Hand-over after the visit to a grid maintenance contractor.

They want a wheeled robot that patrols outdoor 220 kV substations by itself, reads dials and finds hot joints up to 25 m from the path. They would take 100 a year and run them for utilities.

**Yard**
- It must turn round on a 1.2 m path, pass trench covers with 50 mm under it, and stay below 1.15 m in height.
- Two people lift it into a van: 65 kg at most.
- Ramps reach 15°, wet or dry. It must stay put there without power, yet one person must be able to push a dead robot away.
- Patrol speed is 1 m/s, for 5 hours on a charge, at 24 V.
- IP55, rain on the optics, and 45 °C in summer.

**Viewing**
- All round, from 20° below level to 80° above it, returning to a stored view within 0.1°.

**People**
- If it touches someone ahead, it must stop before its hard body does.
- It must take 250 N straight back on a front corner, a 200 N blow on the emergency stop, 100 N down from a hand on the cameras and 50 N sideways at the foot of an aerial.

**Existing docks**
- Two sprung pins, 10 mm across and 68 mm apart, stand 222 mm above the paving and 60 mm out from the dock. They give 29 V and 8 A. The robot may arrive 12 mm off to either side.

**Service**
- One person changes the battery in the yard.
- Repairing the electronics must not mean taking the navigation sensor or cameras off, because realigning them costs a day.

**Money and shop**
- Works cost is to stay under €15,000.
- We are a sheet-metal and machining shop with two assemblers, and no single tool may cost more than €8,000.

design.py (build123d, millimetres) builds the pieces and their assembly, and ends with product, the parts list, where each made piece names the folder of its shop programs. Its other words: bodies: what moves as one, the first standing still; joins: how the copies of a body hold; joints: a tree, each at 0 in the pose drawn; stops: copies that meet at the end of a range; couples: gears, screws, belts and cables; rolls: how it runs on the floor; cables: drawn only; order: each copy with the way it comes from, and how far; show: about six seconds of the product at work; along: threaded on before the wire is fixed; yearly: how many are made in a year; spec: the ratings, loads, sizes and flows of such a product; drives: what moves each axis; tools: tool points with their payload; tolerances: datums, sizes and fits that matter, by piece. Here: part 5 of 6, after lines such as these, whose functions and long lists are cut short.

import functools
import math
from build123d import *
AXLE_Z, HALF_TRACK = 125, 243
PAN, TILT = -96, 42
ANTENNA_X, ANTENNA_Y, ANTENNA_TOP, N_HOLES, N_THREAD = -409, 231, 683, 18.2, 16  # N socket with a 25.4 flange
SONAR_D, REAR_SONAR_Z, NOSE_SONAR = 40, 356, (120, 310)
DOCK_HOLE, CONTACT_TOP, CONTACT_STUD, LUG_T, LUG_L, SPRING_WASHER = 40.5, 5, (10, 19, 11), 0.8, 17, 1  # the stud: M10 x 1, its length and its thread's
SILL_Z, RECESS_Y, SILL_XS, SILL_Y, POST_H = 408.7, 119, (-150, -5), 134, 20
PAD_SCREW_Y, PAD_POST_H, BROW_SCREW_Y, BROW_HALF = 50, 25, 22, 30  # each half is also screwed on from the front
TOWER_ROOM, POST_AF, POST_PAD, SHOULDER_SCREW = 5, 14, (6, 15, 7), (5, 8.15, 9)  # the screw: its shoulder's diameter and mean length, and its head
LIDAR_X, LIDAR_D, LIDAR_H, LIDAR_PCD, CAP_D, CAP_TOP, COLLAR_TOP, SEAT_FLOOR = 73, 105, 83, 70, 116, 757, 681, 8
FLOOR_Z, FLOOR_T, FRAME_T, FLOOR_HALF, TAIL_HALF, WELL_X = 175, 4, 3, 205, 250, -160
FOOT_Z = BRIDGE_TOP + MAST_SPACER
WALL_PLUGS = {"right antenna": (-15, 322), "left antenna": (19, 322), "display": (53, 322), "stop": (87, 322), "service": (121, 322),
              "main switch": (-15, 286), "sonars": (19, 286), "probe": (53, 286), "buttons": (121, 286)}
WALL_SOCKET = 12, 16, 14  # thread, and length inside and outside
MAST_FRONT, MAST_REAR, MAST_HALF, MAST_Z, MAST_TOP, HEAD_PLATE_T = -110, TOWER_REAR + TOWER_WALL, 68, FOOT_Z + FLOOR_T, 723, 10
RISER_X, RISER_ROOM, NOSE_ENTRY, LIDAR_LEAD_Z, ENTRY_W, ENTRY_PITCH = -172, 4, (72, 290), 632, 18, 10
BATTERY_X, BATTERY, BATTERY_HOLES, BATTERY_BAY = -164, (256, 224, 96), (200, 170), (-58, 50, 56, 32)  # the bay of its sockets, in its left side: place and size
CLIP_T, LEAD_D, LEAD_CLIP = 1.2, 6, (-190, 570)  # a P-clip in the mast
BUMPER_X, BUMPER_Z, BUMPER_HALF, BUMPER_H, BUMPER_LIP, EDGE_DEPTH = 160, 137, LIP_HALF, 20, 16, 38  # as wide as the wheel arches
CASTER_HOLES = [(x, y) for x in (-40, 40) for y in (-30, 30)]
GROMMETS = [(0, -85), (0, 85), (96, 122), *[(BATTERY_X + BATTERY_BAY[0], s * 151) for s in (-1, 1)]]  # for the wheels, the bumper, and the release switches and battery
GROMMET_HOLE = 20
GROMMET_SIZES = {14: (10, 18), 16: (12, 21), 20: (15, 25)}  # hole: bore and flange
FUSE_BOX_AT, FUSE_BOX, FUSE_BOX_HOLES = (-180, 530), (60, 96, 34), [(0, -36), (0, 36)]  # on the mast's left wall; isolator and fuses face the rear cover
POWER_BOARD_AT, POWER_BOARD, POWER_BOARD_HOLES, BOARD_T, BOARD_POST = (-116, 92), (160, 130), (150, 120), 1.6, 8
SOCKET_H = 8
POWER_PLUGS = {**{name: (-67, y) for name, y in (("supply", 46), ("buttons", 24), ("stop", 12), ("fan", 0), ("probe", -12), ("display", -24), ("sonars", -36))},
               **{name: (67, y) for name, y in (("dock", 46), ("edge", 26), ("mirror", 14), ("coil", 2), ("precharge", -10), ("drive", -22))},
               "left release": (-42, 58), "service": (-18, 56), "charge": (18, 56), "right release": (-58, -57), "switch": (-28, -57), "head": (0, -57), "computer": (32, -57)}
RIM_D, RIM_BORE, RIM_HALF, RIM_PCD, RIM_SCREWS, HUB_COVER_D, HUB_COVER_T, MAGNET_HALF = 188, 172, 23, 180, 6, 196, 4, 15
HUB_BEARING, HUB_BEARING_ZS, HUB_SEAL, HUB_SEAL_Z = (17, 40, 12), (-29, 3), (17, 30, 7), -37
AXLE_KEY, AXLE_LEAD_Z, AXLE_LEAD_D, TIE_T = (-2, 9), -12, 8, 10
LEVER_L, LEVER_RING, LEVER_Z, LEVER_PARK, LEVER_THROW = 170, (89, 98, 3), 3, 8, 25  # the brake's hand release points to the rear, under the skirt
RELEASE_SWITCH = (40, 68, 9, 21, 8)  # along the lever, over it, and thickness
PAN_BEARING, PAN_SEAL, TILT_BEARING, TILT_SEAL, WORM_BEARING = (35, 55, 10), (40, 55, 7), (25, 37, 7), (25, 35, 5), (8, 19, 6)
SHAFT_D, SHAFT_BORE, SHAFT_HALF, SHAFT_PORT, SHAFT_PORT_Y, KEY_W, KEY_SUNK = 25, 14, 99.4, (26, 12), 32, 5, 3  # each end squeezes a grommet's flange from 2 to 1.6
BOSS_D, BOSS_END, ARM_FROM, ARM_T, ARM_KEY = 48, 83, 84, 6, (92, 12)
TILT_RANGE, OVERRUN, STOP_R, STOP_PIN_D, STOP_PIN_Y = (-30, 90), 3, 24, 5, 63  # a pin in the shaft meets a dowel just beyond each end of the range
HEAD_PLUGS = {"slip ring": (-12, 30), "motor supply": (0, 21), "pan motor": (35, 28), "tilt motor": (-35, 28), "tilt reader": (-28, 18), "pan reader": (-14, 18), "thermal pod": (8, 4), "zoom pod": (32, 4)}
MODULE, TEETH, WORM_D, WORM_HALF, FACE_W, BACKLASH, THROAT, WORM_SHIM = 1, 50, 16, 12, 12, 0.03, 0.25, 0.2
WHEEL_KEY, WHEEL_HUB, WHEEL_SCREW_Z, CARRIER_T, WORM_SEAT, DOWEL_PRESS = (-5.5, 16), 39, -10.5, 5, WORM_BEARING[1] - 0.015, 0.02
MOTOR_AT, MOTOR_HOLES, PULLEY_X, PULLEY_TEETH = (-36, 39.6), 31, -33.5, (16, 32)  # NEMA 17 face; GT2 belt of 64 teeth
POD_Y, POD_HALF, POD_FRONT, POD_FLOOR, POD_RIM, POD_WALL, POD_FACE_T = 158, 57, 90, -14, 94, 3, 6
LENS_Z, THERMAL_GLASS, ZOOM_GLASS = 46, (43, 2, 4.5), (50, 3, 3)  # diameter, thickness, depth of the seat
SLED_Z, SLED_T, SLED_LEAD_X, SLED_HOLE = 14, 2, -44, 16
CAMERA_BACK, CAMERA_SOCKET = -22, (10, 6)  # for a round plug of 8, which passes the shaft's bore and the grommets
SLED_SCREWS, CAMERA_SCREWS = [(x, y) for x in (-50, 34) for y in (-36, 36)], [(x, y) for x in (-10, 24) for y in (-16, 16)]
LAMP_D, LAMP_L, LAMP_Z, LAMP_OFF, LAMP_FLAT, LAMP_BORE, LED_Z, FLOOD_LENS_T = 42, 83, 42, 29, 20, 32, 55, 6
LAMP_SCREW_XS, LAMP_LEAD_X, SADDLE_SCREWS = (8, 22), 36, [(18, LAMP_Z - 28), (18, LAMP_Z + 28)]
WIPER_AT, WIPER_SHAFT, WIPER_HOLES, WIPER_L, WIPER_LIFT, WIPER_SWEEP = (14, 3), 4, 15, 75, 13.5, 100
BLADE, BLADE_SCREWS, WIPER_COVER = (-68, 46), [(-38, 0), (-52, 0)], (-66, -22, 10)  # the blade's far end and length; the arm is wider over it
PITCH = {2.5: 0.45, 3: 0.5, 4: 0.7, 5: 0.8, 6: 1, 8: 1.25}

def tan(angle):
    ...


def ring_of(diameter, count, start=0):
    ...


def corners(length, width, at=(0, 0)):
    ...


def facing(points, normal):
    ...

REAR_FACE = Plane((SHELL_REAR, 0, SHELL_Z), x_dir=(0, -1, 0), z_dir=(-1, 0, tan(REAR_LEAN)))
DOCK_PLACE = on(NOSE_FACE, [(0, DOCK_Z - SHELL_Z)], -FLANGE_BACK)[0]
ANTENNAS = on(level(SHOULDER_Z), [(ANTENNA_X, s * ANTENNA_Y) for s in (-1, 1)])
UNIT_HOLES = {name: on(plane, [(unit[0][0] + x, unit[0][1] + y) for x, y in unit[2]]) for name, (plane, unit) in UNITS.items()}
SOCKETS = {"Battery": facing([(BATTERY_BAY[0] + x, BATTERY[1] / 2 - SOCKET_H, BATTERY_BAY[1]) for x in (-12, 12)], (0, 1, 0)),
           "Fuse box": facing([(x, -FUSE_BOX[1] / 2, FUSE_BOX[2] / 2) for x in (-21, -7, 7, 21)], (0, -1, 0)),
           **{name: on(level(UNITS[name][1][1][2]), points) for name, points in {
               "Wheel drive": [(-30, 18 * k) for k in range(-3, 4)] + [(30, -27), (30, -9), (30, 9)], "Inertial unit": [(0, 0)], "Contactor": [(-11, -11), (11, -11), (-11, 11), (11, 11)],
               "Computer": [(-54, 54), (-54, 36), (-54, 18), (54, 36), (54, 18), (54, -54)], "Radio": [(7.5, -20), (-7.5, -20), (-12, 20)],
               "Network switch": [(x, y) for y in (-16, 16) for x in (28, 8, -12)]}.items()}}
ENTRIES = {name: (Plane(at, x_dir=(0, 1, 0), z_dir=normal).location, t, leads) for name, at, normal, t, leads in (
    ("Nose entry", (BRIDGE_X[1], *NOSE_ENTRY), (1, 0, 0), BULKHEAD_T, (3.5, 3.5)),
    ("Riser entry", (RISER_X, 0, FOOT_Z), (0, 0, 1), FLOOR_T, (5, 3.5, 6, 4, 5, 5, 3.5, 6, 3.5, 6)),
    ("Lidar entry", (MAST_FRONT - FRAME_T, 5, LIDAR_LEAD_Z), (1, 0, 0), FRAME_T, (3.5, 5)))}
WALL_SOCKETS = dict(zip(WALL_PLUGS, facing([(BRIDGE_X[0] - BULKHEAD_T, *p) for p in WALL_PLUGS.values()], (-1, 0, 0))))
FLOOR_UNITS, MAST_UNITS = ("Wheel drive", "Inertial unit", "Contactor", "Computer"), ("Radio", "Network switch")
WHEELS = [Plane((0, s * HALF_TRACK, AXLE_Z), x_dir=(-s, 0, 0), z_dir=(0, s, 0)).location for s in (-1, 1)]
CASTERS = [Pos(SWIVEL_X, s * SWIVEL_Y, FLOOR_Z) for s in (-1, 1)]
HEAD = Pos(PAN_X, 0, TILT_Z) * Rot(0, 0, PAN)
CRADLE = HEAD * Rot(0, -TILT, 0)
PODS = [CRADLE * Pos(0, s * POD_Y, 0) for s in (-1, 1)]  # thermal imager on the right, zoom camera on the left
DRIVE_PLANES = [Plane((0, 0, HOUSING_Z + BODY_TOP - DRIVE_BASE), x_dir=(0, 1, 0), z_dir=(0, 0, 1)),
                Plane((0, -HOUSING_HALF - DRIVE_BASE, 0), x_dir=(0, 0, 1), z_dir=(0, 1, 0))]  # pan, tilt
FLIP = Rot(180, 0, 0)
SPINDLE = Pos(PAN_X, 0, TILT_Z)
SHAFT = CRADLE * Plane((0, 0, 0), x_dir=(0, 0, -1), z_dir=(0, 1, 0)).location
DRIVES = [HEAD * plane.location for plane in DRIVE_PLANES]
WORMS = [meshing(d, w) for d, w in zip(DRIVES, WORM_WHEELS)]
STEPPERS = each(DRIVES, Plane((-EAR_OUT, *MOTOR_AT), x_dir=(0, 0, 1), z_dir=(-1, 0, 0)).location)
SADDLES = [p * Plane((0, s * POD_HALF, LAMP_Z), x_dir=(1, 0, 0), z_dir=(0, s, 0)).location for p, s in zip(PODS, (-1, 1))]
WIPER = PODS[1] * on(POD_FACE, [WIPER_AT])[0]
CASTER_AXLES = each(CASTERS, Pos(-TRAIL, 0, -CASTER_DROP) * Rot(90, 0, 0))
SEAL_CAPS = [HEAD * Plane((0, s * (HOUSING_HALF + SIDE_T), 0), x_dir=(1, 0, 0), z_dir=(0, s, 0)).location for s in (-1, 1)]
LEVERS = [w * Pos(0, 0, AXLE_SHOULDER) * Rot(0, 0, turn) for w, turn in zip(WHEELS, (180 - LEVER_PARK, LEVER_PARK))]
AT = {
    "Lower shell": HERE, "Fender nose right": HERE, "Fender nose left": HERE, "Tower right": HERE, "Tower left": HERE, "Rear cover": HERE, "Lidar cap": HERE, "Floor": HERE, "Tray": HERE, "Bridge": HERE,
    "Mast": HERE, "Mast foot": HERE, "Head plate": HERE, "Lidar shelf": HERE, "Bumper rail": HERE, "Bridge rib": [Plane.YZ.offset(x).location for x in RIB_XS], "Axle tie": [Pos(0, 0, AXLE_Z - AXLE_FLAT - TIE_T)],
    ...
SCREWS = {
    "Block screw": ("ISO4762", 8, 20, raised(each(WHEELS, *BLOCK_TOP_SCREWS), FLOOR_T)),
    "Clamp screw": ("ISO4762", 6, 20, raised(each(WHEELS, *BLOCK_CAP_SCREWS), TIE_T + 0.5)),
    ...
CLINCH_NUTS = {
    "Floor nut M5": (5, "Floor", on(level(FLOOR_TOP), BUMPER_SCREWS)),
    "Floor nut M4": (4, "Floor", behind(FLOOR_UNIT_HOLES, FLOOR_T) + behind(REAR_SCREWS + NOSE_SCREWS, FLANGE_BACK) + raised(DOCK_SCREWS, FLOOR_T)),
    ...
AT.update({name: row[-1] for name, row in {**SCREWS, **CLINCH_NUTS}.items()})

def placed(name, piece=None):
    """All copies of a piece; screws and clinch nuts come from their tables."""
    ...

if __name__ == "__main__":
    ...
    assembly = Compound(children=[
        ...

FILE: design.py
        *placed("Slip ring screw"),  # Slip ring screw
        *placed("Wheel set screw"),  # Wheel set screw
        *placed("Reader screw"),  # Reader screw
        *placed("Carrier screw"),  # Carrier screw
        *placed("End plate screw"),  # End plate screw
        *placed("Motor plate screw"),  # Motor plate screw
        *placed("Stepper screw"),  # Stepper screw
        *placed("Worm pulley screw"),  # Worm pulley screw
        *placed("Motor pulley screw"),  # Motor pulley screw
        *placed("Side screw"),  # Side screw
        *placed("Hood screw"),  # Hood screw
        *placed("Seal cap screw"),  # Seal cap screw
        *placed("Tie screw"),  # Tie screw
        *placed("Arm screw"),  # Arm screw
        *placed("Arm set screw"),  # Arm set screw
        *placed("Camera screw"),  # Camera screw
        *placed("Sled screw"),  # Sled screw
        *placed("Lid screw"),  # Lid screw
        *placed("Shield screw"),  # Shield screw
        *placed("Beam screw"),  # Beam screw
        *placed("Lamp screw"),  # Lamp screw
        *placed("Saddle screw"),  # Saddle screw
        *placed("Wiper motor screw"),  # Wiper motor screw
        *placed("Wiper set screw"),  # Wiper set screw
        *placed("Blade screw"),  # Blade screw
        *placed("Floor nut M5"),  # Floor nut M5
        *placed("Floor nut M4"),  # Floor nut M4
        *placed("Floor nut M3"),  # Floor nut M3
        *placed("Bridge nut M5"),  # Bridge nut M5
        *placed("Bridge nut M4"),  # Bridge nut M4
        *placed("Mast nut M5"),  # Mast nut M5
        *placed("Mast nut M4"),  # Mast nut M4
        *placed("Frame nut"),  # Frame nut
        *placed("Shelf nut"),  # Shelf nut
        *placed("Beam nut"),  # Beam nut
        *placed("Tail nut"),  # Tail nut
    ])


# ================================================================ Product
def names(name, *numbers):
    return [f"{name}-{k}" for k in numbers or range(1, len(AT[name]) + 1)]


def side(k, *pieces):
    """The copies of these pieces that belong to the right (0) or left (1) side, or to pan (0) or tilt (1)."""
    return [c for name in pieces for n in [len(AT[name]) // 2] for c in names(name)[k * n:(k + 1) * n]]


def every(*pieces):
    return [c for name in pieces for c in names(name)]


def place_of(copy):
    name, _, number = copy.rpartition("-")
    return AT[name][int(number) - 1]


def point(frame, *xyz):
    return [round(v, 3) for v in (frame * Pos(*xyz)).position]


def way(frame, *xyz):
    return [round(v, 6) for v in (frame * Pos(*xyz)).position - frame.position]


def put(copies, frame=Pos(), along=(0, 0, 1), travel=60):
    return [{"put": [copies] if isinstance(copies, str) else copies, "from": way(frame, *along), "travel": travel}]


def fit(copies, travel=25, sign=1):
    """Puts each copy in along its own axis; those that go the same way share a step."""
    steps = {}
    for c in copies:
        steps.setdefault(tuple(way(place_of(c), 0, 0, sign)), []).append(c)
    return [{"put": group, "from": list(direction), "travel": travel} for direction, group in steps.items()]


def first(*copies):
    return [{"put": list(copies)}]


def group(name, steps):
    return [{"group": name, "steps": steps}]


def thread(male, d, pitch, start, end):
    return {"male": male, "d": d, "pitch": pitch, "from": list(start), "to": list(end)}


def made(material, finish, **more):
    return {"material": material, "finish": finish, **more}


def bought(name, finish, grams, material="steel", **more):
    return {"bought": name, "finish": finish, "grams": grams, "material": material, **more}


WHITE, BLACK, ALLOY, SHEET = "white paint", "black paint", "aluminium 6061-T6", "aluminium 5052-H32"
MADE = {
    **{n: made("ABS", WHITE) for n in ("Lower shell", "Tail cover", "Tower right", "Tower left", "Fin cheek", "Pad rib", "Corner panel", "Trim disc", "Badge")},
    "Corner gasket": made("rubber EPDM", "#0a5a8c rubber"), "Nameplate": made("stainless steel 304", "#8a8a8c steel"),
    "Pod gasket": made("foam", "light grey rubber"), **{n: made("foam", "black rubber") for n in ("Pad seal", "Ledge seal", "Shell pad", "Post pad", "Deck seal", "Cover seal", "Hatch seal", "Seam rib", "Rib seal")},  # closed-cell EPDM
    "Speaker gasket": made("rubber EPDM", "black rubber"),
    "Fender plate": made(SHEET, "#04507e paint"), **{n: made("PA12", WHITE) for n in ("Lidar cap", "Fender nose right", "Fender nose left", "Grip cup")},
    "Flood lens": made("acrylic", "white plastic"), "Dock block": made("acetal (POM)", "black plastic"),
    "Dock contact": made("brass C360", "nickel", threads=[thread(True, CONTACT_STUD[0], 1, (0, 0, -CONTACT_STUD[1]), (0, 0, CONTACT_STUD[2] - CONTACT_STUD[1]))]),
    **{n: made(SHEET, "aluminium") for n in ("Bridge", "Bridge rib", "Rear bulkhead", "Front bulkhead", "Hatch", "Mast", "Mast frame", "Mast foot", "Head plate", "Lidar shelf",
                                            "Control plate", "Antenna plate", "Camera sled", "End plate", "Motor plate")},
    **{n: made(SHEET, BLACK) for n in ("Floor", "Tray", "Bumper rail")}, **{n: made(SHEET, WHITE) for n in ("Rear cover", "Tail frame", "Hood", "Pod lid", "Sun shield", "Shield beam")},
    **{n: made(ALLOY, WHITE) for n in ("Lidar seat", "Pan body", "Drive side plate", "Board side plate", "Seal cap", "Tilt arm", "Lamp body", "Lamp saddle", "Spot bezel", "Wiper bush")},
    **{n: made(ALLOY, "#17181b aluminium") for n in ("Rim", "Inner cover", "Outer cover", "Axle block", "Wiper arm", "Rail right", "Rail left")},
    "Pan spindle": made(ALLOY, "#3c3e42 aluminium", threads=[thread(True, SHAFT_D, 1.5, (0, 0, DRIVE_PLANES[0].origin.Z + 10), (0, 0, DRIVE_PLANES[0].origin.Z + 17.5))]),
    **{n: made(ALLOY, "aluminium") for n in ("Worm carrier", "Tie bar")}, **{n: made("aluminium A356", WHITE) for n in ("Thermal pod", "Zoom pod")},
    "Axle": made("alloy steel 42CrMo4", "nickel"), "Axle tie": made("structural steel S355", "zinc steel"), "Ballast": made("structural steel S355", "zinc steel"), "Tilt shaft": made("stainless steel 303", "stainless steel"),
    "Worm": made("steel C45", "steel"),
    "Power board": made("FR4", "green"), "Head board": made("FR4", "green"),
}
HUB_MOTOR = "outer-rotor frameless hub motor 172 x 25, 27 slots, 30 poles, 24 V, 10 N m, 25 N m and 250 W peak, Hall sensors"
# The mass centre of 58 kg lies 134 behind the axle and 317 high: the robot tips forward at 23 degrees, and facing down 15 the casters lift at 14.5 N m a wheel.
# So the brakes give 12, and the drive's current limit holds braking and reversing to 12 too; the motors' 25 serve only to climb forward.
# It works on slopes to 15 degrees, at creep speed: holding there takes 9.8 N m a wheel, and nose uphill a grip of 0.54, or 0.74 with the casters swung forward.
# Dry paving gives 0.7, which after reversing holds it to 14.5 degrees; wet paving, with 0.5, holds it to 14.2, and after reversing to 11.8.
BRAKE = "sealed spring-applied brake 12 N m, 24 V 20 W, 94 x 26, hollow, with latching hand release and its micro switch, 24 V 3 A, IP67"
CASTER = "sprung swivel castor, top plate 100 x 80, 125 x 36 polyurethane, 100 kg, fork arms ground to 12 below the axle"
FAN, OUTLET = "filter fan 24 V 3 W, 16 m3/h through both filters, for a cut-out of 92, snap-in, IP55", "outlet filter for a cut-out of 92, snap-in, IP55"
STEPPER = "stepper motor NEMA 17 x 40, 0.42 N m, 1.7 A"
ENCODER = "magnetic encoder ring and reader 38, bore 25, absolute 17 bit, 5 V"
WIPER_MOTOR = "spur gear motor 20 mm, 24 V 30 rpm, 0.2 N m, with end switches, 4 mm D shaft"
LIDAR_UNIT, STOP, ANTENNA = "16-line lidar 105 x 83, 12 V 9 W, Ethernet", "emergency stop button 22 mm, 40 mm head, 2 NC, 24 V 3 A, IP65", "fibreglass rod antenna 2.4/5.8 GHz 8 dBi, 20 x 375, N plug"
panel_thread = lambda d, pitch, length: [thread(True, d, pitch, (0, 0, 0), (0, 0, -length))]
nut_thread = lambda d, pitch, height: [thread(False, d, pitch, (0, 0, 0), (0, 0, height))]
tapped = lambda d, points, z0, z1: [thread(False, d, PITCH[d], (*p, z0), (*p, z1)) for p in points]
standoff = lambda d, height, stud: panel_thread(d, PITCH[d], stud) + tapped(d, [(0, 0)], height, 1.5)
PAINTED_SCREWS = "Hood screw", "Shell screw", "Tail screw", "Deck screw", "Ledge screw"
BOUGHT = {
    "Lidar": bought(LIDAR_UNIT, "#46484c aluminium", 780, "aluminium", threads=tapped(4, ring_of(LIDAR_PCD, 3), 0, 9)), "Lidar window": bought(LIDAR_UNIT, "#04142c plastic", 60, "PC"),
    "Cap insert": {"bought": "INSERT M4x8"}, **{n: {"bought": "ISO4032 M3"} for n in ("Antenna nut", "Plate nut")}, "Caster nut": {"bought": "ISO7040 M8"},
    "Contact nut": bought("thin nut M10 x 1, ISO 8675", "nickel", 7, "brass", threads=nut_thread(CONTACT_STUD[0], 1, 5)),
    "Contact washer": bought("conical washer DIN 6796 for M4", "stainless steel", 0.4, "stainless steel A2"),
    "Sealing washer": bought("bonded sealing washer for M2.5, 6.4 x 1, with NBR lip", "stainless steel", 0.2, "stainless steel A2"),
    "Shoulder screw": bought("low-head shoulder screw M4, shoulder 5 x 8", WHITE, 3, "stainless steel A2", threads=panel_thread(4, PITCH[4], 6)),
    "Shelf pin": bought("slotted pin ISO 8752 4 x 8", "stainless steel", 0.5, "stainless steel A2"), "Drain wick": bought("polyester felt drain wick 8 x 5 x 8", "grey felt", 0.1, "felt"),
    "Bulkhead seal": bought("neutral silicone sealant, a fillet of 5", "grey rubber", 6, "silicone"),
    "Filter fan": bought(FAN, "light grey plastic", 190, "ABS"), "Fan mat": bought(FAN, "white felt", 3, "felt"), "Outlet filter": bought(OUTLET, "light grey plastic", 70, "ABS"), "Outlet mat": bought(OUTLET, "white felt", 3, "felt"),
    **{n: bought(kind, "nickel", 22, "brass", threads=panel_thread(WALL_SOCKET[0], 1, WALL_SOCKET[1])) for n, kind in (
        ("Wall socket", "bulkhead feed-through connector M12, keyed, 5 poles, 12 A, IP67"), ("Coax socket", "TNC bulkhead feed-through connector, 50 ohm, IP67"))},
    "Wall nut": bought("panel nut M12 x 1", "nickel", 3, "brass", threads=nut_thread(WALL_SOCKET[0], 1, 3)),
    "Worm wheel": bought("throated worm wheel, module 1, 50 teeth, plunge-hobbed for a one-start worm of 16, CuSn12, bore 25 H7 with keyway", "bronze", 215, "phosphor bronze",
                         threads=[thread(False, 4, PITCH[4], (WHEEL_HUB / 2, 0, WHEEL_SCREW_Z), (SHAFT_D / 2 + 2.3, 0, WHEEL_SCREW_Z))]),
    "Contact lug": bought("ring lug DIN 46234 4-2.5, tinned", "nickel", 1, "copper"),
    "Safety edge": bought(f"safety edge {BUMPER_H} x {EDGE_DEPTH}, {2 * BUMPER_HALF} long, self-adhesive, normally closed, 24 V 1 A, switches at 5, overtravel 20", "black rubber", 270, "rubber EPDM"),
    "Sonar": bought("ultrasonic range sensor with horn, M40 x 1.5, 5 V, RS-485, IP67", "white plastic", 35, "ABS", threads=panel_thread(SONAR_D, 1.5, 24)),
    "Sonar nut": bought("panel nut M40 x 1.5", "grey plastic", 5, "PA6", threads=nut_thread(SONAR_D, 1.5, 5)),
    "Stop button": bought(STOP, "black plastic", 45, "PA6", threads=panel_thread(22, 1, 40)), "Stop head": bought(STOP, "#d8281e plastic", 15, "PA6"),
    "Main switch": bought("rotary selector switch 22 mm, 24 V DC 10 A, IP65", "black plastic", 60, "PA6", threads=panel_thread(22, 1, 40)),
    "Start button": bought("lit push button 22 mm, green, 24 V 2 A, IP65", "#3fae86 plastic", 25, threads=panel_thread(22, 1, 32)),
    "Reset button": bought("push button 22 mm, 24 V 2 A, IP65", "stainless steel", 25, threads=panel_thread(22, 1, 32)),
    "Control nut": bought("panel nut M22 x 1", "nickel", 6, "brass", threads=nut_thread(22, 1, 4)), "Socket nut": bought("panel nut M16 x 1", "nickel", 3, "brass", threads=nut_thread(N_THREAD, 1, 3)),
    "Display": bought("LED status display 132 x 22, self-adhesive, 5 V, IP65", "#2a2c30 plastic", 18, "PC"),
    "Service socket": bought("sealed circular socket M16, 2 pins, 7 A, IP67, for charging by hand", "chrome", 14, "brass", threads=panel_thread(N_THREAD, 1, 14)),
    "Socket cap": bought("dust cap for a circular socket M16, with tether", "black rubber", 4, "rubber"),
    "Weather probe": bought("temperature and humidity probe M16, 5 V, RS-485", "grey plastic", 20, "PA6", threads=panel_thread(N_THREAD, 1, 14)),
    "Antenna socket": bought("N socket, 25.4 flange, 5/8-24", "#c8c8c8 steel", 45, "brass", threads=[thread(True, N_THREAD, 1.058, (0, 0, 36), (0, 0, 24))]),
    "Antenna base": bought(ANTENNA, "#8c8778 steel", 110, "brass", threads=[thread(False, N_THREAD, 1.058, (0, 0, 26), (0, 0, 36))]), "Antenna rod": bought(ANTENNA, "#69727c plastic", 60, "glass fibre"),
    **{n: bought(f"hexagon standoff M4 x {height}, {POST_AF} across flats, male-female", "aluminium", grams, "aluminium", threads=standoff(4, height, 8)) for n, height, grams in (
        ("Tower post", POST_H, 9), ("Pad post", PAD_POST_H, 11))},
    "Board post": bought("hexagon standoff M3 x 8, male-female", "brass", 1.5, "brass", threads=standoff(3, BOARD_POST, 6)),
    "Speaker": bought("speaker 56 mm, 8 ohm 5 W, IP65 from the front", "black plastic", 90, "ABS"),
    "Lead sleeve": bought("silicone sleeve 5.5 x 3, 22 long", "white rubber", 0.4, "silicone"), "Axle sleeve": bought("silicone sleeve 8.3 x 6.8, 9 long", "white rubber", 0.2, "silicone"),
    **{n: bought(f"rubber grommet {GROMMET_SIZES[hole][0]} x {hole} x {t}", "black rubber", grams, "rubber") for n, hole, t, grams in (
        ("Grommet", GROMMET_HOLE, FLOOR_T, 2), ("Frame grommet", GROMMET_HOLE, FRAME_T, 2), ("Pod grommet", SHAFT_BORE, POD_WALL, 1), ("Sled grommet", SLED_HOLE, SLED_T, 1))},
    **{n: bought(f"split cable entry for {len(row[2])} finished leads, snap-in, IP65", "black rubber", 3 * len(row[2]), "rubber EPDM") for n, row in ENTRIES.items()},
    "Lead clip": bought(f"nylon P-clip {LEAD_D} mm, 10 wide, for M4", "black plastic", 1, "PA6"),
    "Mast spacer": bought("round spacer M5 x 12, plain, outside 12", "aluminium", 3, "aluminium"), **{n: bought("nylon spacer 4.3 x 8 x 2", "white plastic", 0.1, "PA6") for n in ("Cover spacer", "Hatch spacer")},
    "Worm shim": bought("shim ring DIN 988 13 x 19 x 0.2", "steel", 0.2), "Side dowel": {"bought": "ISO2338 4x12"}, "Stop pin": {"bought": "ISO2338 5x20"}, "Stop dowel": {"bought": "ISO2338 5x14"},
    "Lid shim": bought("shim ring DIN 988 3 x 6 x 1", "stainless steel", 0.2, "stainless steel"),
    "Battery": bought("LiFePO4 pack 25.6 V 40 Ah with protection board and thermistor, 60 A, flat case with handle, IP67", BLACK, 10000, threads=tapped(5, corners(*BATTERY_HOLES), 0, 8)),
    "Wheel drive": bought("two-channel servo drive 24 V, 15 A rated and 30 A peak each, 2200 uF link, separate logic and brake supplies, safe torque off, forward-enable input with quick stop, CAN, IP65", "#17181b aluminium", 450, "aluminium"),
    "Inertial unit": bought("inertial measurement unit 5 V, RS-232", "#c8641e aluminium", 50, "aluminium"), "Contactor": bought("sealed DC contactor 80 A, coil 24 V 4 W, with NC mirror contact", "black plastic", 220, "PBT"),
    "Fuse box": bought("fuse box with battery isolator 100 A, a 60 A MIDI fuse and two 10 A blade fuses, 58 V", "black plastic", 160, "PBT", threads=tapped(4, FUSE_BOX_HOLES, 0, 9)),
    "Computer": bought("fanless computer 15-36 V 35 W, six serial ports, CAN, -20 to 60 C", "dark grey aluminium", 1400, "aluminium"),
    "Radio": bought("wireless bridge 2.4/5.8 GHz, 12 V 8 W", "grey aluminium", 250, "aluminium"), "Network switch": bought("Ethernet switch, 5 ports, 2 with passive PoE, 12 V 3 W", "#2c4a78 paint", 180),
    "Tyre": bought("airless honeycomb tyre 250 x 55, for a 188 rim", "black rubber", 950, "rubber NR"),
    "Stator": bought(HUB_MOTOR, "steel", 1050), "Winding": bought(HUB_MOTOR, "copper", 420, "copper"), "Hall board": bought(HUB_MOTOR, "green", 8, "FR4"), "Magnet ring": bought(HUB_MOTOR, "nickel", 560),
    **{f"{n} bearing {ring}": {"bought": f"BEARING {code}"} for n, code in (("Hub", 6203), ("Tilt", 6805), ("Worm", 698)) for ring in ("inner", "outer")},
    **{f"Pan bearing {ring}": bought("ball bearing 6907-2RS, 35 x 55 x 10", "steel", grams) for ring, grams in (("inner", 28), ("outer", 47))},
    **{f"{n} seal": bought("radial shaft seal {} x {} x {}, NBR".format(*size), "black rubber", g, "rubber NBR") for n, size, g in (("Hub", HUB_SEAL, 6), ("Pan", PAN_SEAL, 10), ("Tilt", TILT_SEAL, 4))},
    **{f"{n} key": bought(f"parallel key DIN 6885 A 5 x 5 x {size[1]}", "steel", 2) for n, size in (("Stator", AXLE_KEY), ("Wheel", WHEEL_KEY), ("Arm", ARM_KEY))},
    "Wheel encoder": bought("on-axis magnetic encoder 24 mm, 4096 counts, 5 V", "black plastic", 6, "PBT"), "Encoder magnet": {"bought": "MAGNET 6x3"},
    "Brake": bought(BRAKE, "blackened steel", 850), "Brake disc": bought(BRAKE, "dark grey", 60), "Brake lever": bought(BRAKE, "blackened steel", 95), "Release switch": bought(BRAKE, "black plastic", 6, "PBT"),
    "Caster plate": bought(CASTER, BLACK, 380), "Caster fork": bought(CASTER, BLACK, 680), "Caster wheel": bought(CASTER, "white plastic", 240, "PA6"), "Caster tread": bought(CASTER, "#2b2d30 rubber", 170, "TPU"),
    "Slip ring": bought("capsule slip ring 22 mm, 18 ways of 2 A, Ethernet", "black plastic", 35, "PBT"), "Lock nut": bought("self-locking shaft nut KM5, M25 x 1.5", "steel", 25, threads=nut_thread(SHAFT_D, 1.5, 7)),
    "Encoder ring": bought(ENCODER, "dark grey", 18), "Encoder reader": bought(ENCODER, "black plastic", 14, "PBT"),
    "Stepper": bought(STEPPER, BLACK, 230, threads=tapped(3, corners(MOTOR_HOLES, MOTOR_HOLES), 0, -4.5)), "Stepper rotor": bought(STEPPER, "steel", 60),
    "Worm pulley": bought("flanged timing pulley GT2, 32 teeth, bore 8", "aluminium", 10, "aluminium", threads=[thread(False, 3, 0.5, (9, 0, 12), (4, 0, 12))]),
    "Motor pulley": bought("flanged timing pulley GT2, 16 teeth, bore 5", "aluminium", 3, "aluminium", threads=[thread(False, 3, 0.5, (6.5, 0, 12), (2.5, 0, 12))]),
    "Belt": bought("timing belt GT2, 6 wide, endless, 128 long", "black rubber", 1, "rubber", flexible=True), "Carrier dowel": {"bought": "ISO2338 3x10"},
    "Thermal imager": bought("thermal camera 640 x 480, 25 mm lens, 12 V 3 W, Ethernet", "dark grey aluminium", 380, "aluminium", threads=tapped(3, CAMERA_SCREWS, 0, 6)),
    "Zoom camera": bought("1080p camera block, 30x zoom, microphone, 12 V 5 W, Ethernet", "black plastic", 330, "aluminium", threads=tapped(3, CAMERA_SCREWS, 0, 6)),
    "Thermal window": bought("coated germanium window 43 x 2", "#bfe3d2 glass", 15, "glass"), "Zoom window": bought("coated glass window 50 x 3", "#77788c glass", 15, "glass"),
    "Spot lens": bought("glass lens 31.6 x 2", "clear", 4, "glass"), "LED module": bought("LED module with reflector and driver, 12 V 3 W, 32 x 20", "aluminium", 22, "aluminium"),
    "Wiper motor": bought(WIPER_MOTOR, "steel", 48, threads=tapped(2.5, [(s * WIPER_HOLES / 2, 0) for s in (1, -1)], 0, -5)), "Wiper shaft": bought(WIPER_MOTOR, "steel", 3),
    "Wiper O-ring": {"bought": "ORING 4x1.5"}, "Bush O-ring": {"bought": "ORING 20x1"}, "Wiper blade": bought("wiper blade 46 mm in a steel holder", "black rubber", 4, "rubber EPDM", threads=tapped(2.5, BLADE_SCREWS, 0, -6)),
    **{n: {"bought": f"{kind} {'M' * (kind != 'TAPPING')}{d}x{length}", "finish": WHITE if n in PAINTED_SCREWS else "stainless steel", "material": "stainless steel A2"} for n, (kind, d, length, _) in SCREWS.items()},
    **{n: {"bought": f"CLINCH M{row[0]}"} for n, row in CLINCH_NUTS.items()},
}

SIDES, AXES = ("right", "left"), ("pan", "tilt")
BODIES = {"frame": ["Floor-1"]}
for k in (0, 1):
    BODIES[f"{SIDES[k]} wheel"] = side(k, "Rim", "Inner cover", "Outer cover", "Tyre", "Magnet ring", "Trim disc", "Badge", "Hub bearing outer", "Hub seal", "Encoder magnet", "Brake disc", "Hub screw", "Trim screw")
    BODIES[f"{SIDES[k]} release"] = side(k, "Brake lever")
    BODIES[f"{SIDES[k]} swivel"] = side(k, "Caster fork")
    BODIES[f"{SIDES[k]} caster"] = side(k, "Caster wheel", "Caster tread")
    BODIES[f"{AXES[k]} worm"] = side(k, "Worm", "Worm bearing inner", "Worm pulley", "Worm pulley screw")
    BODIES[f"{AXES[k]} rotor"] = side(k, "Stepper rotor", "Motor pulley", "Motor pulley screw")
BODIES["head"] = every("Pan body", "Hood", "Drive side plate", "Board side plate", "Pan bearing outer", "Tilt bearing outer", "Worm bearing outer", "Pan seal", "Tilt seal", "Worm carrier", "Worm shim",
                       "Seal cap", "Tie bar", "Side dowel", "Stop dowel", "Seal cap screw", "Tie screw",
                       "Encoder reader", "End plate", "Motor plate", "Belt", "Stepper", "Carrier dowel", "Head board", "Reader screw", "Carrier screw", "End plate screw",
                       "Motor plate screw", "Stepper screw", "Side screw", "Hood screw") + side(1, "Board post", "Board screw")
BODIES["cradle"] = every("Tilt shaft", "Stop pin", "Tilt bearing inner", "Arm key", "Tilt arm", "Pod grommet", "Sled grommet", "Lead sleeve", "Thermal pod", "Zoom pod", "Pod gasket", "Lid shim", "Pod lid", "Camera sled", "Thermal imager", "Zoom camera", "Thermal window",
                         "Zoom window", "Sun shield", "Shield beam", "Lamp body", "Lamp saddle", "LED module", "Flood lens", "Spot bezel", "Spot lens", "Wiper motor", "Wiper bush", "Wiper O-ring", "Bush O-ring", "Sealing washer", "Arm screw",
                         "Arm set screw", "Camera screw", "Sled screw", "Lid screw", "Shield screw", "Beam screw", "Beam nut", "Lamp screw", "Saddle screw", "Wiper motor screw") + side(1, "Worm wheel", "Wheel key", "Wheel set screw", "Encoder ring")
BODIES["wiper"] = every("Wiper shaft", "Wiper arm", "Wiper blade", "Wiper set screw", "Blade screw")


def hinge(name, base, moves, frame, axis=(0, 0, 1), **more):
    return {"name": name, "type": "hinge", "on": base, "moves": moves, "at": point(frame, 0, 0, 0), "axis": way(frame, *axis), **more}


JOINTS = [hinge("pan", "frame", "head", HEAD), hinge("tilt", "head", "cradle", HEAD, (0, -1, 0), range=[end - TILT for end in TILT_RANGE]), hinge("wiper", "cradle", "wiper", WIPER, (0, 0, -1), range=[0, WIPER_SWEEP])]
COUPLES = []
for k in (0, 1):
    s, a = SIDES[k], AXES[k]
    JOINTS += [hinge(f"{s} wheel", "frame", f"{s} wheel", WHEELS[k], (0, 0, 2 * k - 1)), hinge(f"{s} swivel", "frame", f"{s} swivel", CASTERS[k]),
               hinge(f"{s} release", "frame", f"{s} release", LEVERS[k], (0, 0, 1 - 2 * k), range=[0, LEVER_THROW], holds_by=side(k, "Brake", "Brake lever")),
               hinge(f"{s} caster", f"{s} swivel", f"{s} caster", CASTER_AXLES[k], (0, 0, -1)), hinge(f"{a} worm", "head", f"{a} worm", WORMS[k]), hinge(f"{a} rotor", "head", f"{a} rotor", STEPPERS[k], (0, 0, -1))]
    COUPLES += [{"follows": f"{a} worm", "drive": a, "ratio": TEETH, "between": side(k, "Worm", "Worm wheel")},
                {"follows": f"{a} rotor", "drive": f"{a} worm", "between": side(k, "Motor pulley", "Worm pulley"), "belt": side(k, "Belt")[0]}]


def pairs(a, b, how):
    """Joins each copy in a to its share of b."""
    return [[c, b[i * len(b) // len(a)], how] for i, c in enumerate(a)]


JOINS = [join for a, b, how in (
    *[(n, "Mast", "weld") for n in ("Mast foot", "Head plate", "Mast frame")], *[(n, "Bridge", "weld") for n in ("Bridge rib", "Rear bulkhead", "Front bulkhead")],  # TIG fillets
    ("Bulkhead seal", "Floor", "glue"), ("Hatch seal", "Bridge", "glue"), ("Cover seal", "Mast frame", "glue"), ("Seam rib", "Tower right", "glue"), ("Pad rib", "Lidar shelf", "glue"),
    ("Rib seal", "Pad rib", "glue"), ("Grip cup", "Rear cover", "glue"), ("Speaker gasket", "Floor", "glue"), ("Shelf pin", "Mast", "press"),
    ("Filter fan", "Rear bulkhead", "snap"), ("Outlet filter", "Front bulkhead", "snap"), ("Nose entry", "Front bulkhead", "snap"), ("Riser entry", "Mast foot", "snap"), ("Lidar entry", "Mast", "snap"),
    ("Side dowel", "Pan body", "press"), ("Stop pin", "Tilt shaft", "press"), ("Stop dowel", "Board side plate", "press"), ("Tilt seal", "Seal cap", "press"),
    *[(n, "Lower shell", "glue") for n in ("Fender nose right", "Fender nose left", "Control plate", "Antenna plate", "Display")],
    ("Corner panel", "Corner gasket", "glue"),  # a blind panel, with no opening behind it
    ("Tyre", "Rim", "press"),  # stretched on, between the covers' edges
    ("Safety edge", "Bumper rail", "glue"), ("Pad seal", "Head plate", "glue"), ("Ledge seal", "Lidar shelf", "glue"),
    ("Antenna rod", "Antenna base", "glue"), ("Worm bearing inner", "Worm", "press"), ("Worm bearing outer", "Worm carrier", "press"), ("Socket cap", "Lower shell", "rests"),
    ("Cap insert", "Lidar cap", "press"),  # knurled, and set in hot
    ("Grommet", "Floor", "snap"), ("Frame grommet", "Lidar shelf", "snap"), ("Sled grommet", "Camera sled", "snap"),
    ("Stator", "Axle", "press"), ("Stator key", "Axle", "press"), ("Wheel encoder", "Axle", "glue"), ("Magnet ring", "Rim", "glue"), ("Hub seal", "Inner cover", "press"),
    ("Encoder magnet", "Outer cover", "glue"), ("Badge", "Trim disc", "glue"), ("Pan seal", "Pan body", "press"), ("Pan bearing outer", "Pan body", "press"), ("Arm key", "Tilt shaft", "press"), ("Carrier dowel", "Worm carrier", "press"),
    ("Thermal window", "Thermal pod", "glue"), ("Zoom window", "Zoom pod", "glue"), ("LED module", "Lamp body", "glue"), ("Spot lens", "Spot bezel", "glue"), ("Encoder ring", "Worm wheel", "glue"),
    ("Lead sleeve", "Lamp saddle", "press"), ("Axle sleeve", "Axle", "press"),  # both are then filled with silicone round their leads
) for join in pairs(names(a), names(b), how)]
JOINS += pairs(names("Fin cheek"), every("Tower right", "Tower left"), "glue") + pairs(names("Corner gasket"), every("Tower right", "Tower left"), "glue")
JOINS += pairs(every("Flood lens", "Spot bezel"), names("Lamp body"), "glue") + pairs(names("Deck seal"), every("Bridge", "Lower shell"), "glue")
JOINS += pairs(names("Pod grommet"), every("Thermal pod", "Zoom pod"), "snap") + pairs(names("Shell pad"), 4 * ["Floor-1"] + 5 * ["Bridge-1"] + 2 * ["Lidar shelf-1"], "glue")
JOINS += pairs(names("Post pad"), side(0, "Tower post", "Pad post") + side(1, "Tower post", "Pad post") + 2 * ["Lidar shelf-1"], "glue") + pairs(names("Drain wick"), every("Floor", "Mast", "Mast"), "glue")
JOINS += pairs(names("Hub bearing outer"), side(0, "Inner cover", "Outer cover") + side(1, "Inner cover", "Outer cover"), "glue")  # retaining compound, which lets go when heated
JOINS += pairs(names("Wheel key"), every("Pan spindle", "Tilt shaft"), "press") + [j for n, row in CLINCH_NUTS.items() for j in pairs(names(n), names(row[1]), "press")]
# The screwed seams of hub covers, hood, side plates and the bridge's feet get flange sealant, the floor's grommets are filled with silicone, and the worms get grease; none is drawn
# The tower is a rain cover: what passes its seams runs off the deck through the slots in its foot, or off the bridge round the hatch, and the mast and the box stay dry.


def bearing(name, number):
    return [f"{name} bearing {ring}-{number}" for ring in ("inner", "outer")]


def wheel_steps(k):
    w, s, one = WHEELS[k], SIDES[k], lambda *pieces: side(k, *pieces)
    out, back = (0, 0, 1), (0, 0, -1)
    return (group(f"{s} stator", first(*one("Axle")) + put(one("Stator key", "Axle sleeve"), w, (0, -1, 0), 10) + put(one("Stator", "Winding", "Hall board"), w, out, 40)
                  + put(bearing("Hub", 2 * k + 2), w, out, 20) + put(one("Wheel encoder"), w, out, 15) + put(bearing("Hub", 2 * k + 1), w, back, 115))
            + group(f"{s} outer cover", first(*one("Outer cover")) + put(one("Encoder magnet"), w, back, 25))
            + group(f"{s} inner cover", first(*one("Inner cover")) + put(one("Hub seal"), w, out, 25))
            + group(f"{s} wheel", first(*one("Rim")) + put(one("Magnet ring"), w, out, 45) + put(one("Tyre"), w, out, 60) + put(f"@{s} outer cover", w, out, 30) + fit(one("Hub screw")[RIM_SCREWS:])
                    + put(f"@{s} stator", w, back, 60) + put(f"@{s} inner cover", w, back, 120) + fit(one("Hub screw")[:RIM_SCREWS]) + put(one("Trim disc"), w, out, 10) + fit(one("Trim screw")) + put(one("Badge"), w, out, 10))
            + group(f"{s} block", first(*one("Axle block")) + put(one("Brake", "Brake disc", "Brake lever", "Release switch"), w, out, 20) + fit(one("Brake screw"), 40))
            + put(f"@{s} block", along=back, travel=40) + fit(one("Block screw")) + put(f"@{s} wheel", w, out, 110)
            + put(one("Caster plate", "Caster fork", "Caster wheel", "Caster tread"), along=back, travel=30) + fit(one("Caster screw"), 22) + [{"put": [nut], "path": [[0, 0, -13], [0, math.copysign(70, y), 0]]} for nut, (_, y) in zip(one("Caster nut"), CASTER_HOLES)])


def drive_steps(k):
    """The worm drive goes onto its base once the wheel is there."""
    d, a, one = DRIVES[k], AXES[k], lambda *pieces: side(k, *pieces)
    far, near = (1, 0, 0), (-1, 0, 0)
    return (put(one("Encoder reader"), d, near, 30) + fit(one("Reader screw"), 10)
            + group(f"{a} worm", first(*one("Worm carrier")) + put(one("Worm"), d, near, 65) + put(bearing("Worm", 2 * k + 1), d, near, 30) + put(bearing("Worm", 2 * k + 2), d, far, 10)
                    + put(one("Worm shim"), d, far, 5) + put(one("End plate"), d, far, 10) + fit(one("End plate screw"), 10))
            + put(f"@{a} worm", d, (0, -1, 0), 45) + fit(one("Carrier dowel"), 15) + fit(one("Carrier screw"), 15)
            + group(f"{a} motor", first(*one("Motor plate")) + put(one("Stepper", "Stepper rotor"), d, far, 30) + fit(one("Stepper screw"), 10))
            + put(f"@{a} motor", d, near, 85) + fit(one("Motor plate screw"), 10) + put(one("Worm pulley", "Motor pulley"), d, near, 20) + fit(one("Worm pulley screw", "Motor pulley screw"), 6)
            + [{"put": one("Belt"), "in_place": "wound"}])  # it slides on together with the motor's pulley

def pod_steps(k):
    p, s, one = PODS[k], SIDES[k], lambda *pieces: side(k, *pieces)
    case, window, camera = (("Thermal pod-1", "Thermal window-1", "Thermal imager-1"), ("Zoom pod-1", "Zoom window-1", "Zoom camera-1"))[k]
    wiper = ([{"put": every("Wiper motor", "Wiper shaft"), "path": [way(p, -26, 0, 0), way(p, 0, 0, 110)]}] + fit(every("Wiper O-ring", "Bush O-ring"), 16) + fit(["Wiper bush-1"], 16)
             + fit(every("Sealing washer"), 8) + fit(every("Wiper motor screw"), 15)
             + group("wiper", first("Wiper arm-1") + fit(["Wiper blade-1"], 10, -1) + fit(every("Blade screw"), 10)) + put("@wiper", WIPER, travel=12) + fit(["Wiper set screw-1"], 10))
    lens = fit(["Spot lens-1"], 10) + fit(["Spot bezel-1"], 10) if k else fit(["Flood lens-1"], 10)
    return (group(f"{s} lamp", first(*one("Lamp body")) + fit(one("LED module"), 35) + lens + fit(one("Lamp saddle"), 10, -1) + fit(one("Lamp screw"), 20))
            + group(f"{s} pod", first(case) + fit([window], 10) + wiper * k + fit(one("Pod grommet"), 10) + fit(one("Tilt arm"), 10) + fit(one("Arm screw"), 15) + put(f"@{s} lamp", SADDLES[k], travel=15) + fit(one("Saddle screw"), 12)
                    + fit(one("Lead sleeve"), 25))
            # the pod goes on open, over the lead that hangs from the shaft; the camera is plugged in before the lid closes
            + put(one("Arm key"), SHAFT, (1, 0, 0), 10) + put(f"@{s} pod", HEAD, (0, 2 * k - 1, 0), 30) + fit(one("Arm set screw"), 12)
            + group(f"{s} camera", first(*one("Camera sled")) + fit(one("Sled grommet"), 10) + fit([camera], 10) + fit(one("Camera screw"), 10))
            + put(f"@{s} camera", p, travel=90) + fit(one("Sled screw"), 90) + fit(one("Pod gasket"), 10) + fit(one("Lid shim"), 5) + fit(one("Pod lid"), 10) + fit(one("Lid screw"), 12))


def cap_steps(k):
    s, one = SIDES[k], lambda *pieces: side(k, *pieces)
    return (group(f"{s} cap", first(*one("Seal cap")) + fit(one("Tilt seal"), 10, -1)) + put(f"@{s} cap", SEAL_CAPS[k], travel=10) + fit(one("Seal cap screw"), 10)
            + put(bearing("Tilt", k + 1), SEAL_CAPS[k], (0, 0, -1), 12))


def tower_steps(k):
    s, half = SIDES[k], ("Tower right-1", "Tower left-1")[k]
    return (group(f"{s} tower", first(half) + put("Seam rib-1", along=(0, 1, 0), travel=15) * (1 - k) + put(side(k, "Fin cheek"), along=(1, 0, 0), travel=30) + fit(side(k, "Corner gasket"), 10) + fit(side(k, "Corner panel"), 10)
                  + fit(names("Sonar", 4 + k), 30) + fit(names("Sonar nut", 4 + k), 22))
            + put(f"@{s} tower", along=(0, 2 * k - 1, 0), travel=160) + fit(side(k, "Shoulder screw", "Tower screw", "Ledge screw"), 18))


FLOOR_SCREWS = names("Unit screw")[:sum(len(UNIT_HOLES[name]) for name in FLOOR_UNITS)]
MAST_UNIT_SCREWS = names("Unit screw")[len(FLOOR_SCREWS):]
DOWN, LEFT, RIGHT = (0, 0, -1), (0, 1, 0), (0, -1, 0)
HEAD_STEPS = (first("Pan spindle-1") + put("Slip ring-1", along=DOWN, travel=40) + fit(every("Slip ring screw"), 10)
              + group("pan body", first("Pan body-1") + put(bearing("Pan", 1), along=DOWN, travel=22) + put("Pan seal-1", along=DOWN, travel=12) + put(bearing("Pan", 2), travel=15) + fit(every("Side dowel"), 10))
              + put("@pan body", travel=80) + put("Wheel key-1", SPINDLE, (1, 0, 0), 10) + put("Worm wheel-1", travel=40) + put("Encoder ring-1", travel=15)
              + put("Lock nut-1", travel=12) + fit(side(0, "Wheel set screw"), 8) + drive_steps(0)  # the nut preloads the two bearings against the shoulder between them
              + group("tilt shaft", first("Tilt shaft-1") + fit(["Stop pin-1"], 10) + put("Encoder ring-2", HEAD, RIGHT, 65) + put("Wheel key-2", SHAFT, (1, 0, 0), 10) + put("Worm wheel-2", HEAD, RIGHT, 60) + fit(side(1, "Wheel set screw"), 8))
              + group("tilt drive", first("Drive side plate-1") + cap_steps(0) + put("@tilt shaft", HEAD, LEFT, 40) + drive_steps(1))
              + put("@tilt drive", HEAD, RIGHT, 180) + fit(side(0, "Side screw")) + put(every("Tie bar"), HEAD, LEFT, 10) + fit(side(0, "Tie screw"), 18)
              + group("board side", first("Board side plate-1") + cap_steps(1) + fit(every("Stop dowel") + side(1, "Board post"), 10) + fit(["Head board-1"], 10) + fit(side(1, "Board screw"), 10))
              + put("@board side", HEAD, LEFT, 50) + fit(side(1, "Side screw", "Tie screw"))
              + pod_steps(0) + pod_steps(1) + put("Hood-1", travel=180) + fit(every("Hood screw"), 10)  # all leads are laid and plugged while the housing is open
              + group("shield", first("Shield beam-1") + fit(every("Beam nut"), 6) + fit(["Sun shield-1"], 10, -1) + fit(every("Beam screw"), 10)) + put("@shield", CRADLE, travel=40) + fit(every("Shield screw"), 15))
ORDER = (first("Floor-1") + fit(every("Floor nut M5", "Floor nut M4", "Floor nut M3"), 6) + fit(every("Grommet", "Speaker gasket") + names("Shell pad")[:4] + ["Drain wick-1"], 10)
         + group("dock", first("Dock block-1") + fit(every("Dock contact"), 25) + fit(every("Contact nut"), 12) + fit(every("Contact lug"), 10) + fit(every("Contact washer"), 10) + fit(every("Contact screw"), 10))
         + put("@dock", DOCK_PLACE, DOWN, 20) + fit(every("Dock screw"), 22) + wheel_steps(0) + wheel_steps(1) + put("Axle tie-1", along=DOWN, travel=20) + fit(every("Clamp screw"))
         + put("Bumper rail-1", along=DOWN, travel=20) + fit(every("Bumper screw"), 15) + put("Safety edge-1", along=(1, 0, 0), travel=20)
         + put(every("Rail right", "Rail left"), along=DOWN, travel=20) + fit(every("Rail screw"), 15) + put("Ballast-1") + fit(every("Ballast screw"), 15)
         + fit(every(*FLOOR_UNITS, "Speaker"), 80) + fit(FLOOR_SCREWS + every("Speaker screw"), 15) + fit(side(0, "Board post"), 10) + fit(["Power board-1"], 20) + fit(side(0, "Board screw"), 10) + fit(["Weather probe-1"], 20) + fit(["Socket nut-2"], 15)
         + group("bridge", first("Bridge-1") + fit(every("Bridge nut M5", "Bridge nut M4"), 6) + put("Bridge rib-1", along=DOWN, travel=200) + put("Bridge rib-2", along=DOWN, travel=200)
                 + put("Rear bulkhead-1", along=(-1, 0, 0), travel=10) + put("Front bulkhead-1", along=(1, 0, 0), travel=10) + fit(every("Wall socket", "Coax socket"), 20) + fit(every("Wall nut"), 16)
                 + fit(every("Filter fan", "Fan mat"), 40) + fit(every("Outlet filter", "Outlet mat"), 15)
                 + fit(every("Tower post"), 12) + fit(names("Shell pad")[4:9] + names("Post pad", 1, 2, 4, 5) + ["Deck seal-1", "Hatch seal-1"], 10))
         + put("@bridge", travel=180) + fit(every("Bridge screw"), 15) + [{"put": every("Bulkhead seal"), "in_place": "poured"}] + fit(["Nose entry-1"], 8)
         + group("tail frame", first("Tail frame-1") + fit(every("Tail nut"), 6))
         + group("shell", first("Lower shell-1") + put("@tail frame", REAR_FACE.location, DOWN, 30) + put(every("Fender nose right", "Fender nose left"), along=(1, 0, 1), travel=60) + put(every("Control plate", "Antenna plate"), along=DOWN, travel=10)
                 + fit(every("Stop button", "Stop head"), 45) + fit(every("Main switch", "Start button", "Reset button", "Display", "Service socket", "Antenna socket") + names("Sonar", 2, 3), 45)
                 + fit(every("Antenna screw"), 12) + fit(every("Control nut"), 40) + fit(every("Antenna nut") + names("Socket nut", 1), 13) + fit(names("Sonar nut", 2, 3), 24)
                 + fit(["Fender plate-1", "Deck seal-2"], 10) + fit(["Fender plate-2"], 10, -1) + fit(names("Plate screw")[4:] + every("Nose screw"), 10) + fit(names("Plate nut")[4:], 6))
         + put("@shell", travel=250) + fit(side(1, "Shell screw") + every("Deck screw", "Mast spacer"), 18)
         + group("mast", first("Mast-1") + fit(every("Mast nut M4"), 6) + [{"put": side(k, "Mast nut M5"), "path": [[0, y, 0], [-140, 0, 0]]} for k, y in enumerate((-8, 8))]
                 + put("Mast foot-1", along=DOWN, travel=10) + put("Head plate-1", travel=10) + put("Mast frame-1", along=(-1, 0, 0), travel=10) + fit(every("Frame nut"), 6)
                 + fit(every("Lidar entry", "Lead clip", "Pad post", "Pad seal") + names("Drain wick", 2, 3), 10) + fit(every("Clip screw") + names("Post pad", 3, 6), 10) + fit(["Cover seal-1"], 10, -1) + fit(every("Cover spacer"), 8)
                 + fit(every(*MAST_UNITS), 120) + fit(MAST_UNIT_SCREWS[:-2], 120) + [{"put": ["Fuse box-1"], "path": [[0, -8, 0], [-90, 0, 0]]}] + fit(MAST_UNIT_SCREWS[-2:], 15))
         + put("@mast", travel=80) + fit(every("Mast screw"), 28)
         # the riser's leads are now threaded and plugged through the open hatch, and the shell's harness is plugged in through the open tail
         + [{"put": ["Riser entry-1"], "path": [[0, 0, 40], [-90, 0, 0], [0, -330, 0]]}] + fit(every("Hatch spacer"), 10) + put("Hatch-1", travel=30) + fit(every("Hatch screw"), 15)
         + group("tail", first("Tail cover-1") + fit(["Sonar-1", "Nameplate-1"], 30) + fit(names("Plate screw")[:4], 10) + fit(["Sonar nut-1"] + names("Plate nut")[:4], 24))
         + put("@tail", REAR_FACE.location, travel=40) + fit(side(0, "Shell screw") + every("Tail screw"), 18)
         + group("lidar cap", first("Lidar cap-1") + fit(every("Cap insert"), 10))
         + group("lidar", first("Lidar shelf-1") + fit(every("Shelf nut", "Frame grommet"), 6) + put(every("Ledge seal", "Pad rib") + names("Shell pad")[9:], travel=10)
                 + put("Rib seal-1", along=(1, 0, 1), travel=15) + fit(names("Post pad", 7, 8), 10)
                 + fit(["Lidar seat-1"], 12) + fit(every("Lidar", "Lidar window"), 25) + fit(every("Lidar screw"), 20) + put("@lidar cap", travel=20) + fit(every("Leg screw"), 12))
         + put("@lidar", along=(1, 0, 0), travel=110) + fit(every("Shelf pin"), 10) + fit(every("Shelf screw"), 12) + tower_steps(0) + tower_steps(1)
         + group("head", HEAD_STEPS) + put("@head", travel=20) + [{"put": every("Base screw"), "path": [[0, 0, -35], [-110, 0, 0]]}]
         + group("cover", first("Rear cover-1") + fit(["Grip cup-1"], 10))
         + [{"put": copies, "path": [[-out, 0, 0], [-52, 0, 46], [0, -330, 0]]} for copies, out in ((["@cover"], 42), (names("Cover screw", 1, 2), 16))] + fit(names("Cover screw")[2:], 14)  # the lowest two take a ball-end key
         + group("tray", first("Tray-1") + fit(["Battery-1"], 100) + fit(every("Battery screw"), 10))
         # the drawer slides in between the trailing casters; its plugs and lock screws are reached from the sides, under the skirt
         + put("@tray", along=(-1, 0, 0), travel=470) + fit(every("Tray screw"), 18) + fit(side(0, "Antenna base", "Antenna rod"), 15) + fit(side(1, "Antenna base", "Antenna rod"), 15) + fit(["Socket cap-1"], 10))


# ================================================================ Cables
def mouth(name, number):
    return AT[name][0] * SOCKETS[name][number] * Pos(0, 0, SOCKET_H)


def tail(copy, length):
    """The back of a device that is fitted through a panel."""
    return place_of(copy) * Pos(0, 0, -length) * FLIP


def plug(name, dx=0):
    """A plug on a board; with dx, one pole of a terminal block."""
    board, plugs = ("Power board", POWER_PLUGS) if name in POWER_PLUGS else ("Head board", HEAD_PLUGS)
    return AT[board][0] * Pos(*plugs[name], BOARD_T) * Pos(dx, 0, 11 * bool(dx))


def over(place, height):
    return (place * Pos(0, 0, height)).position


def at_z(place, z):
    return (place.position.X, place.position.Y, z)


def within(frame, *points):
    return [(frame * Pos(*p)).position for p in points]


def cable(d, colour, *corners, body="frame", then=None):
    """A cable along straight runs, with bends of 3.2 diameters' radius; then: the corner from which it lies on another body, and that body."""
    c = [p.position if isinstance(p, Location) else Vector(p) for p in corners]
    ways = [(b - a).normalized() for a, b in zip(c, c[1:])]
    marks = [(0, c[0], ways[0])]
    for k, (u, v) in enumerate(zip(ways, ways[1:]), 1):
        lead = 3.2 * d * tan(u.get_angle(v) / 2)
        marks += [(k, c[k] - u * lead, u), (k, c[k] + v * lead, v)]
    return {"d": d, "finish": f"{colour} rubber", "through": [[then[1] if then and k >= then[0] else body, [round(x, 2) for x in p], [round(x, 4) for x in w]] for k, p, w in marks + [(len(c), c[-1], ways[-1])]]}


def looped(d, colour, a, b, z, *between):
    """From one upright terminal to another, across at height z."""
    return cable(d, colour, a, at_z(a, z), *[(*p, z) for p in between], at_z(b, z), b)


def bridged(d, colour, a, b, out):
    """Between two terminals that face the same way."""
    return cable(d, colour, a, over(a, out), over(b, out), b)


def to_board(d, colour, start, out, end, *between):
    """Straight out of a device, then down into an upright plug."""
    return cable(d, colour, start, over(start, out), *between, at_z(end, Vector(between[-1]).Z if between else over(start, out).Z), end)


def wheel_cables(k):
    """Phases, encoder and Hall sensors go through the axle; the brake's lead runs beside the axle block."""
    w, motor, brake = WHEELS[k], mouth("Wheel drive", 6 * k), mouth("Wheel drive", 1 + 4 * k)
    z, top, ahead, out = abs(GROMMETS[k][1]) - HALF_TRACK, 250 - AXLE_Z, 1 - 2 * k, []
    for i, colour in zip((-1, 0, 1), ("yellow", "green", "blue")):
        coil, start = Vector(1, 0).rotate(Axis.Z, 360 * (20 + i) / 27), motor * Pos(-2.5 * i * ahead, 0)
        x, y = 1.25 * i, -0.3 if i else 1.8  # the three lie as a triangle
        turn, high = AXLE_LEAD_Z + y - 0.1, top - 3 * i * ahead
        out.append(cable(2.4, colour, start, at_z(start, AXLE_Z + high), *within(w, (2.5 * i, high, z), (x, y, z), (x, y, turn), (x, -26, turn), (44 * coil.X, 44 * coil.Y, -14.5), (59 * coil.X, 59 * coil.Y, -14.5))))
    start, encoder = motor * Pos(0, 3 * ahead), HUB_BEARING_ZS[1] + HUB_BEARING[2]
    return out + [cable(2.6, "black", start, at_z(start, AXLE_Z + top + 8), *within(w, (0, top + 8, z + 3), (2.7, 1.9, z + 3), (2.7, 1.9, -6), (0, 1, 3), (0, 1, encoder))),
                  cable(1.4, "white", *within(w, (-2, 0, encoder), (-2, 0, -10.3), (-2, -24, -10.3), (-6, -48, -17.3), (-6, -61.7, -17.3))),
                  cable(3, "black", brake, at_z(brake, AXLE_Z + top - 10), *within(w, (0, top - 10, z - 3), (0, 16, z - 3), (62 * ahead, 16, z + 8), (62 * ahead, 0, -55), (47 * ahead, 0, -55)))]


def lane(name, k, *heights):
    """Points on the axis of one lead through a cable entry, from the wall's far face."""
    place, _, leads = ENTRIES[name]
    return within(place, *[(ENTRY_PITCH * (k + 0.5 - len(leads) / 2) * place.x_axis.direction.Y, 0, h) for h in heights])


def wall(name, inside=False, dy=0):
    """The outer or inner mouth of a socket in the rear bulkhead; with dy, one of its poles."""
    return Pos(0, dy) * WALL_SOCKETS[name] * (Pos(0, 0, -WALL_SOCKET[1]) * FLIP if inside else Pos(0, 0, WALL_SOCKET[2]))


def from_panel(d, colour, start, out, name, *between):
    """From the rear of the body to its socket in the rear bulkhead, and a second lead from there to the power board."""
    return [cable(d, colour, start, over(start, out), *between, over(wall(name), 30), wall(name)), to_board(d, colour, wall(name, True), 14, plug(name))]


def release_cable(k, *between):
    """From a brake's release switch, back along the rail and up through the floor."""
    start, (x, y) = AT["Release switch"][k] * facing([(RELEASE_SWITCH[1], sum(RELEASE_SWITCH[2:4]) / 2, 0)], (1, 0, 0))[0], GROMMETS[3 + k]
    y += math.copysign(5, y)
    return to_board(3, "yellow", start, 10, plug(f"{SIDES[k]} release"), (-110, y + math.copysign(6, y), 158), (x, y, 158), (x, y, 215), *between)


def from_battery(k, z):
    """From the pack's plus (0) or minus (1) plug, up through the floor to height z."""
    start, x, y = mouth("Battery", k), GROMMETS[4][0] + 3.2 * (2 * k - 1), GROMMETS[4][1] - 1.5
    return [start, over(start, 8), (x, y, start.position.Z), (x, y, z)]


def up_mast(k, z):
    """In one lane of the riser, from height z under the bridge's top to just above the mast's foot."""
    return lane("Riser entry", k, z - FOOT_Z, 20)


def to_fuse_box(k, z, number):
    end = mouth("Fuse box", number)
    return [*up_mast(k, z), over(end, 18), end]


def to_switch(k, z, number):
    """Up the riser, and into a socket of the network switch."""
    foot, end = lane("Riser entry", k, z - FOOT_Z)[0], mouth("Network switch", number)
    return [foot, (foot.X, foot.Y, end.position.Z - 40), over(end, 22), end]


def antenna_cables(k):
    s, name, end = 2 * k - 1, f"{SIDES[k]} antenna", mouth("Radio", k)
    y, z = WALL_PLUGS[name]
    return [cable(5, "black", tail(f"Antenna socket-{k + 1}", 10), at_z(ANTENNAS[k], 240), (ANTENNA_X, s * 160, 240), (ANTENNA_X, y, z), wall(name)),
            cable(5, "black", wall(name, True), over(wall(name, True), 14), *lane("Riser entry", 4 + k, z - FOOT_Z, end.position.Z - FOOT_Z), end)]


def pod_cables(k):
    """Slack hangs between the head board and the port of the tilt shaft; the camera's terminal hands on to lamp and wiper."""
    s, p, start, x = 2 * k - 1, PODS[k], plug(("thermal pod", "zoom pod")[k]), 2.6 * (2 * k - 1)
    port, wall = SHAFT_PORT_Y - 6 * s, s * (25 + 5 * (1 - k))
    return [cable(4.5, "black", start, over(start, (16, 32)[k]), *within(CRADLE, (x, port - 4 * s, -30), (x, port, 0), (x, s * (POD_Y - 30), 0), (SLED_LEAD_X, s * POD_Y, 0), (SLED_LEAD_X, s * POD_Y, LENS_Z), (CAMERA_BACK - CAMERA_SOCKET[1], s * POD_Y, LENS_Z)),
                  body="head", then=(2, "cradle")),
            cable(2.5, "black", *within(p, (LAMP_LEAD_X, wall, LAMP_Z), (LAMP_LEAD_X, s * (POD_HALF + LAMP_OFF), LAMP_Z), (LED_Z, s * (POD_HALF + LAMP_OFF), LAMP_Z)), body="cradle")]


def in_head(d, start, end, *corners):
    return cable(d, "black", *within(HEAD, start, *corners), over(plug(end), 20), plug(end), body="head")


SWITCH = [mouth("Network switch", k) for k in range(6)]
LUGS = [p * Pos(0, -LUG_L, 2.3) * Rot(90, 0, 0) for p in AT["Contact lug"]]
SLIP_FOOT, CLIP_Y = MAST_TOP + HEAD_PLATE_T - 5.4, FRAME_T - MAST_HALF + CLIP_T + LEAD_D / 2
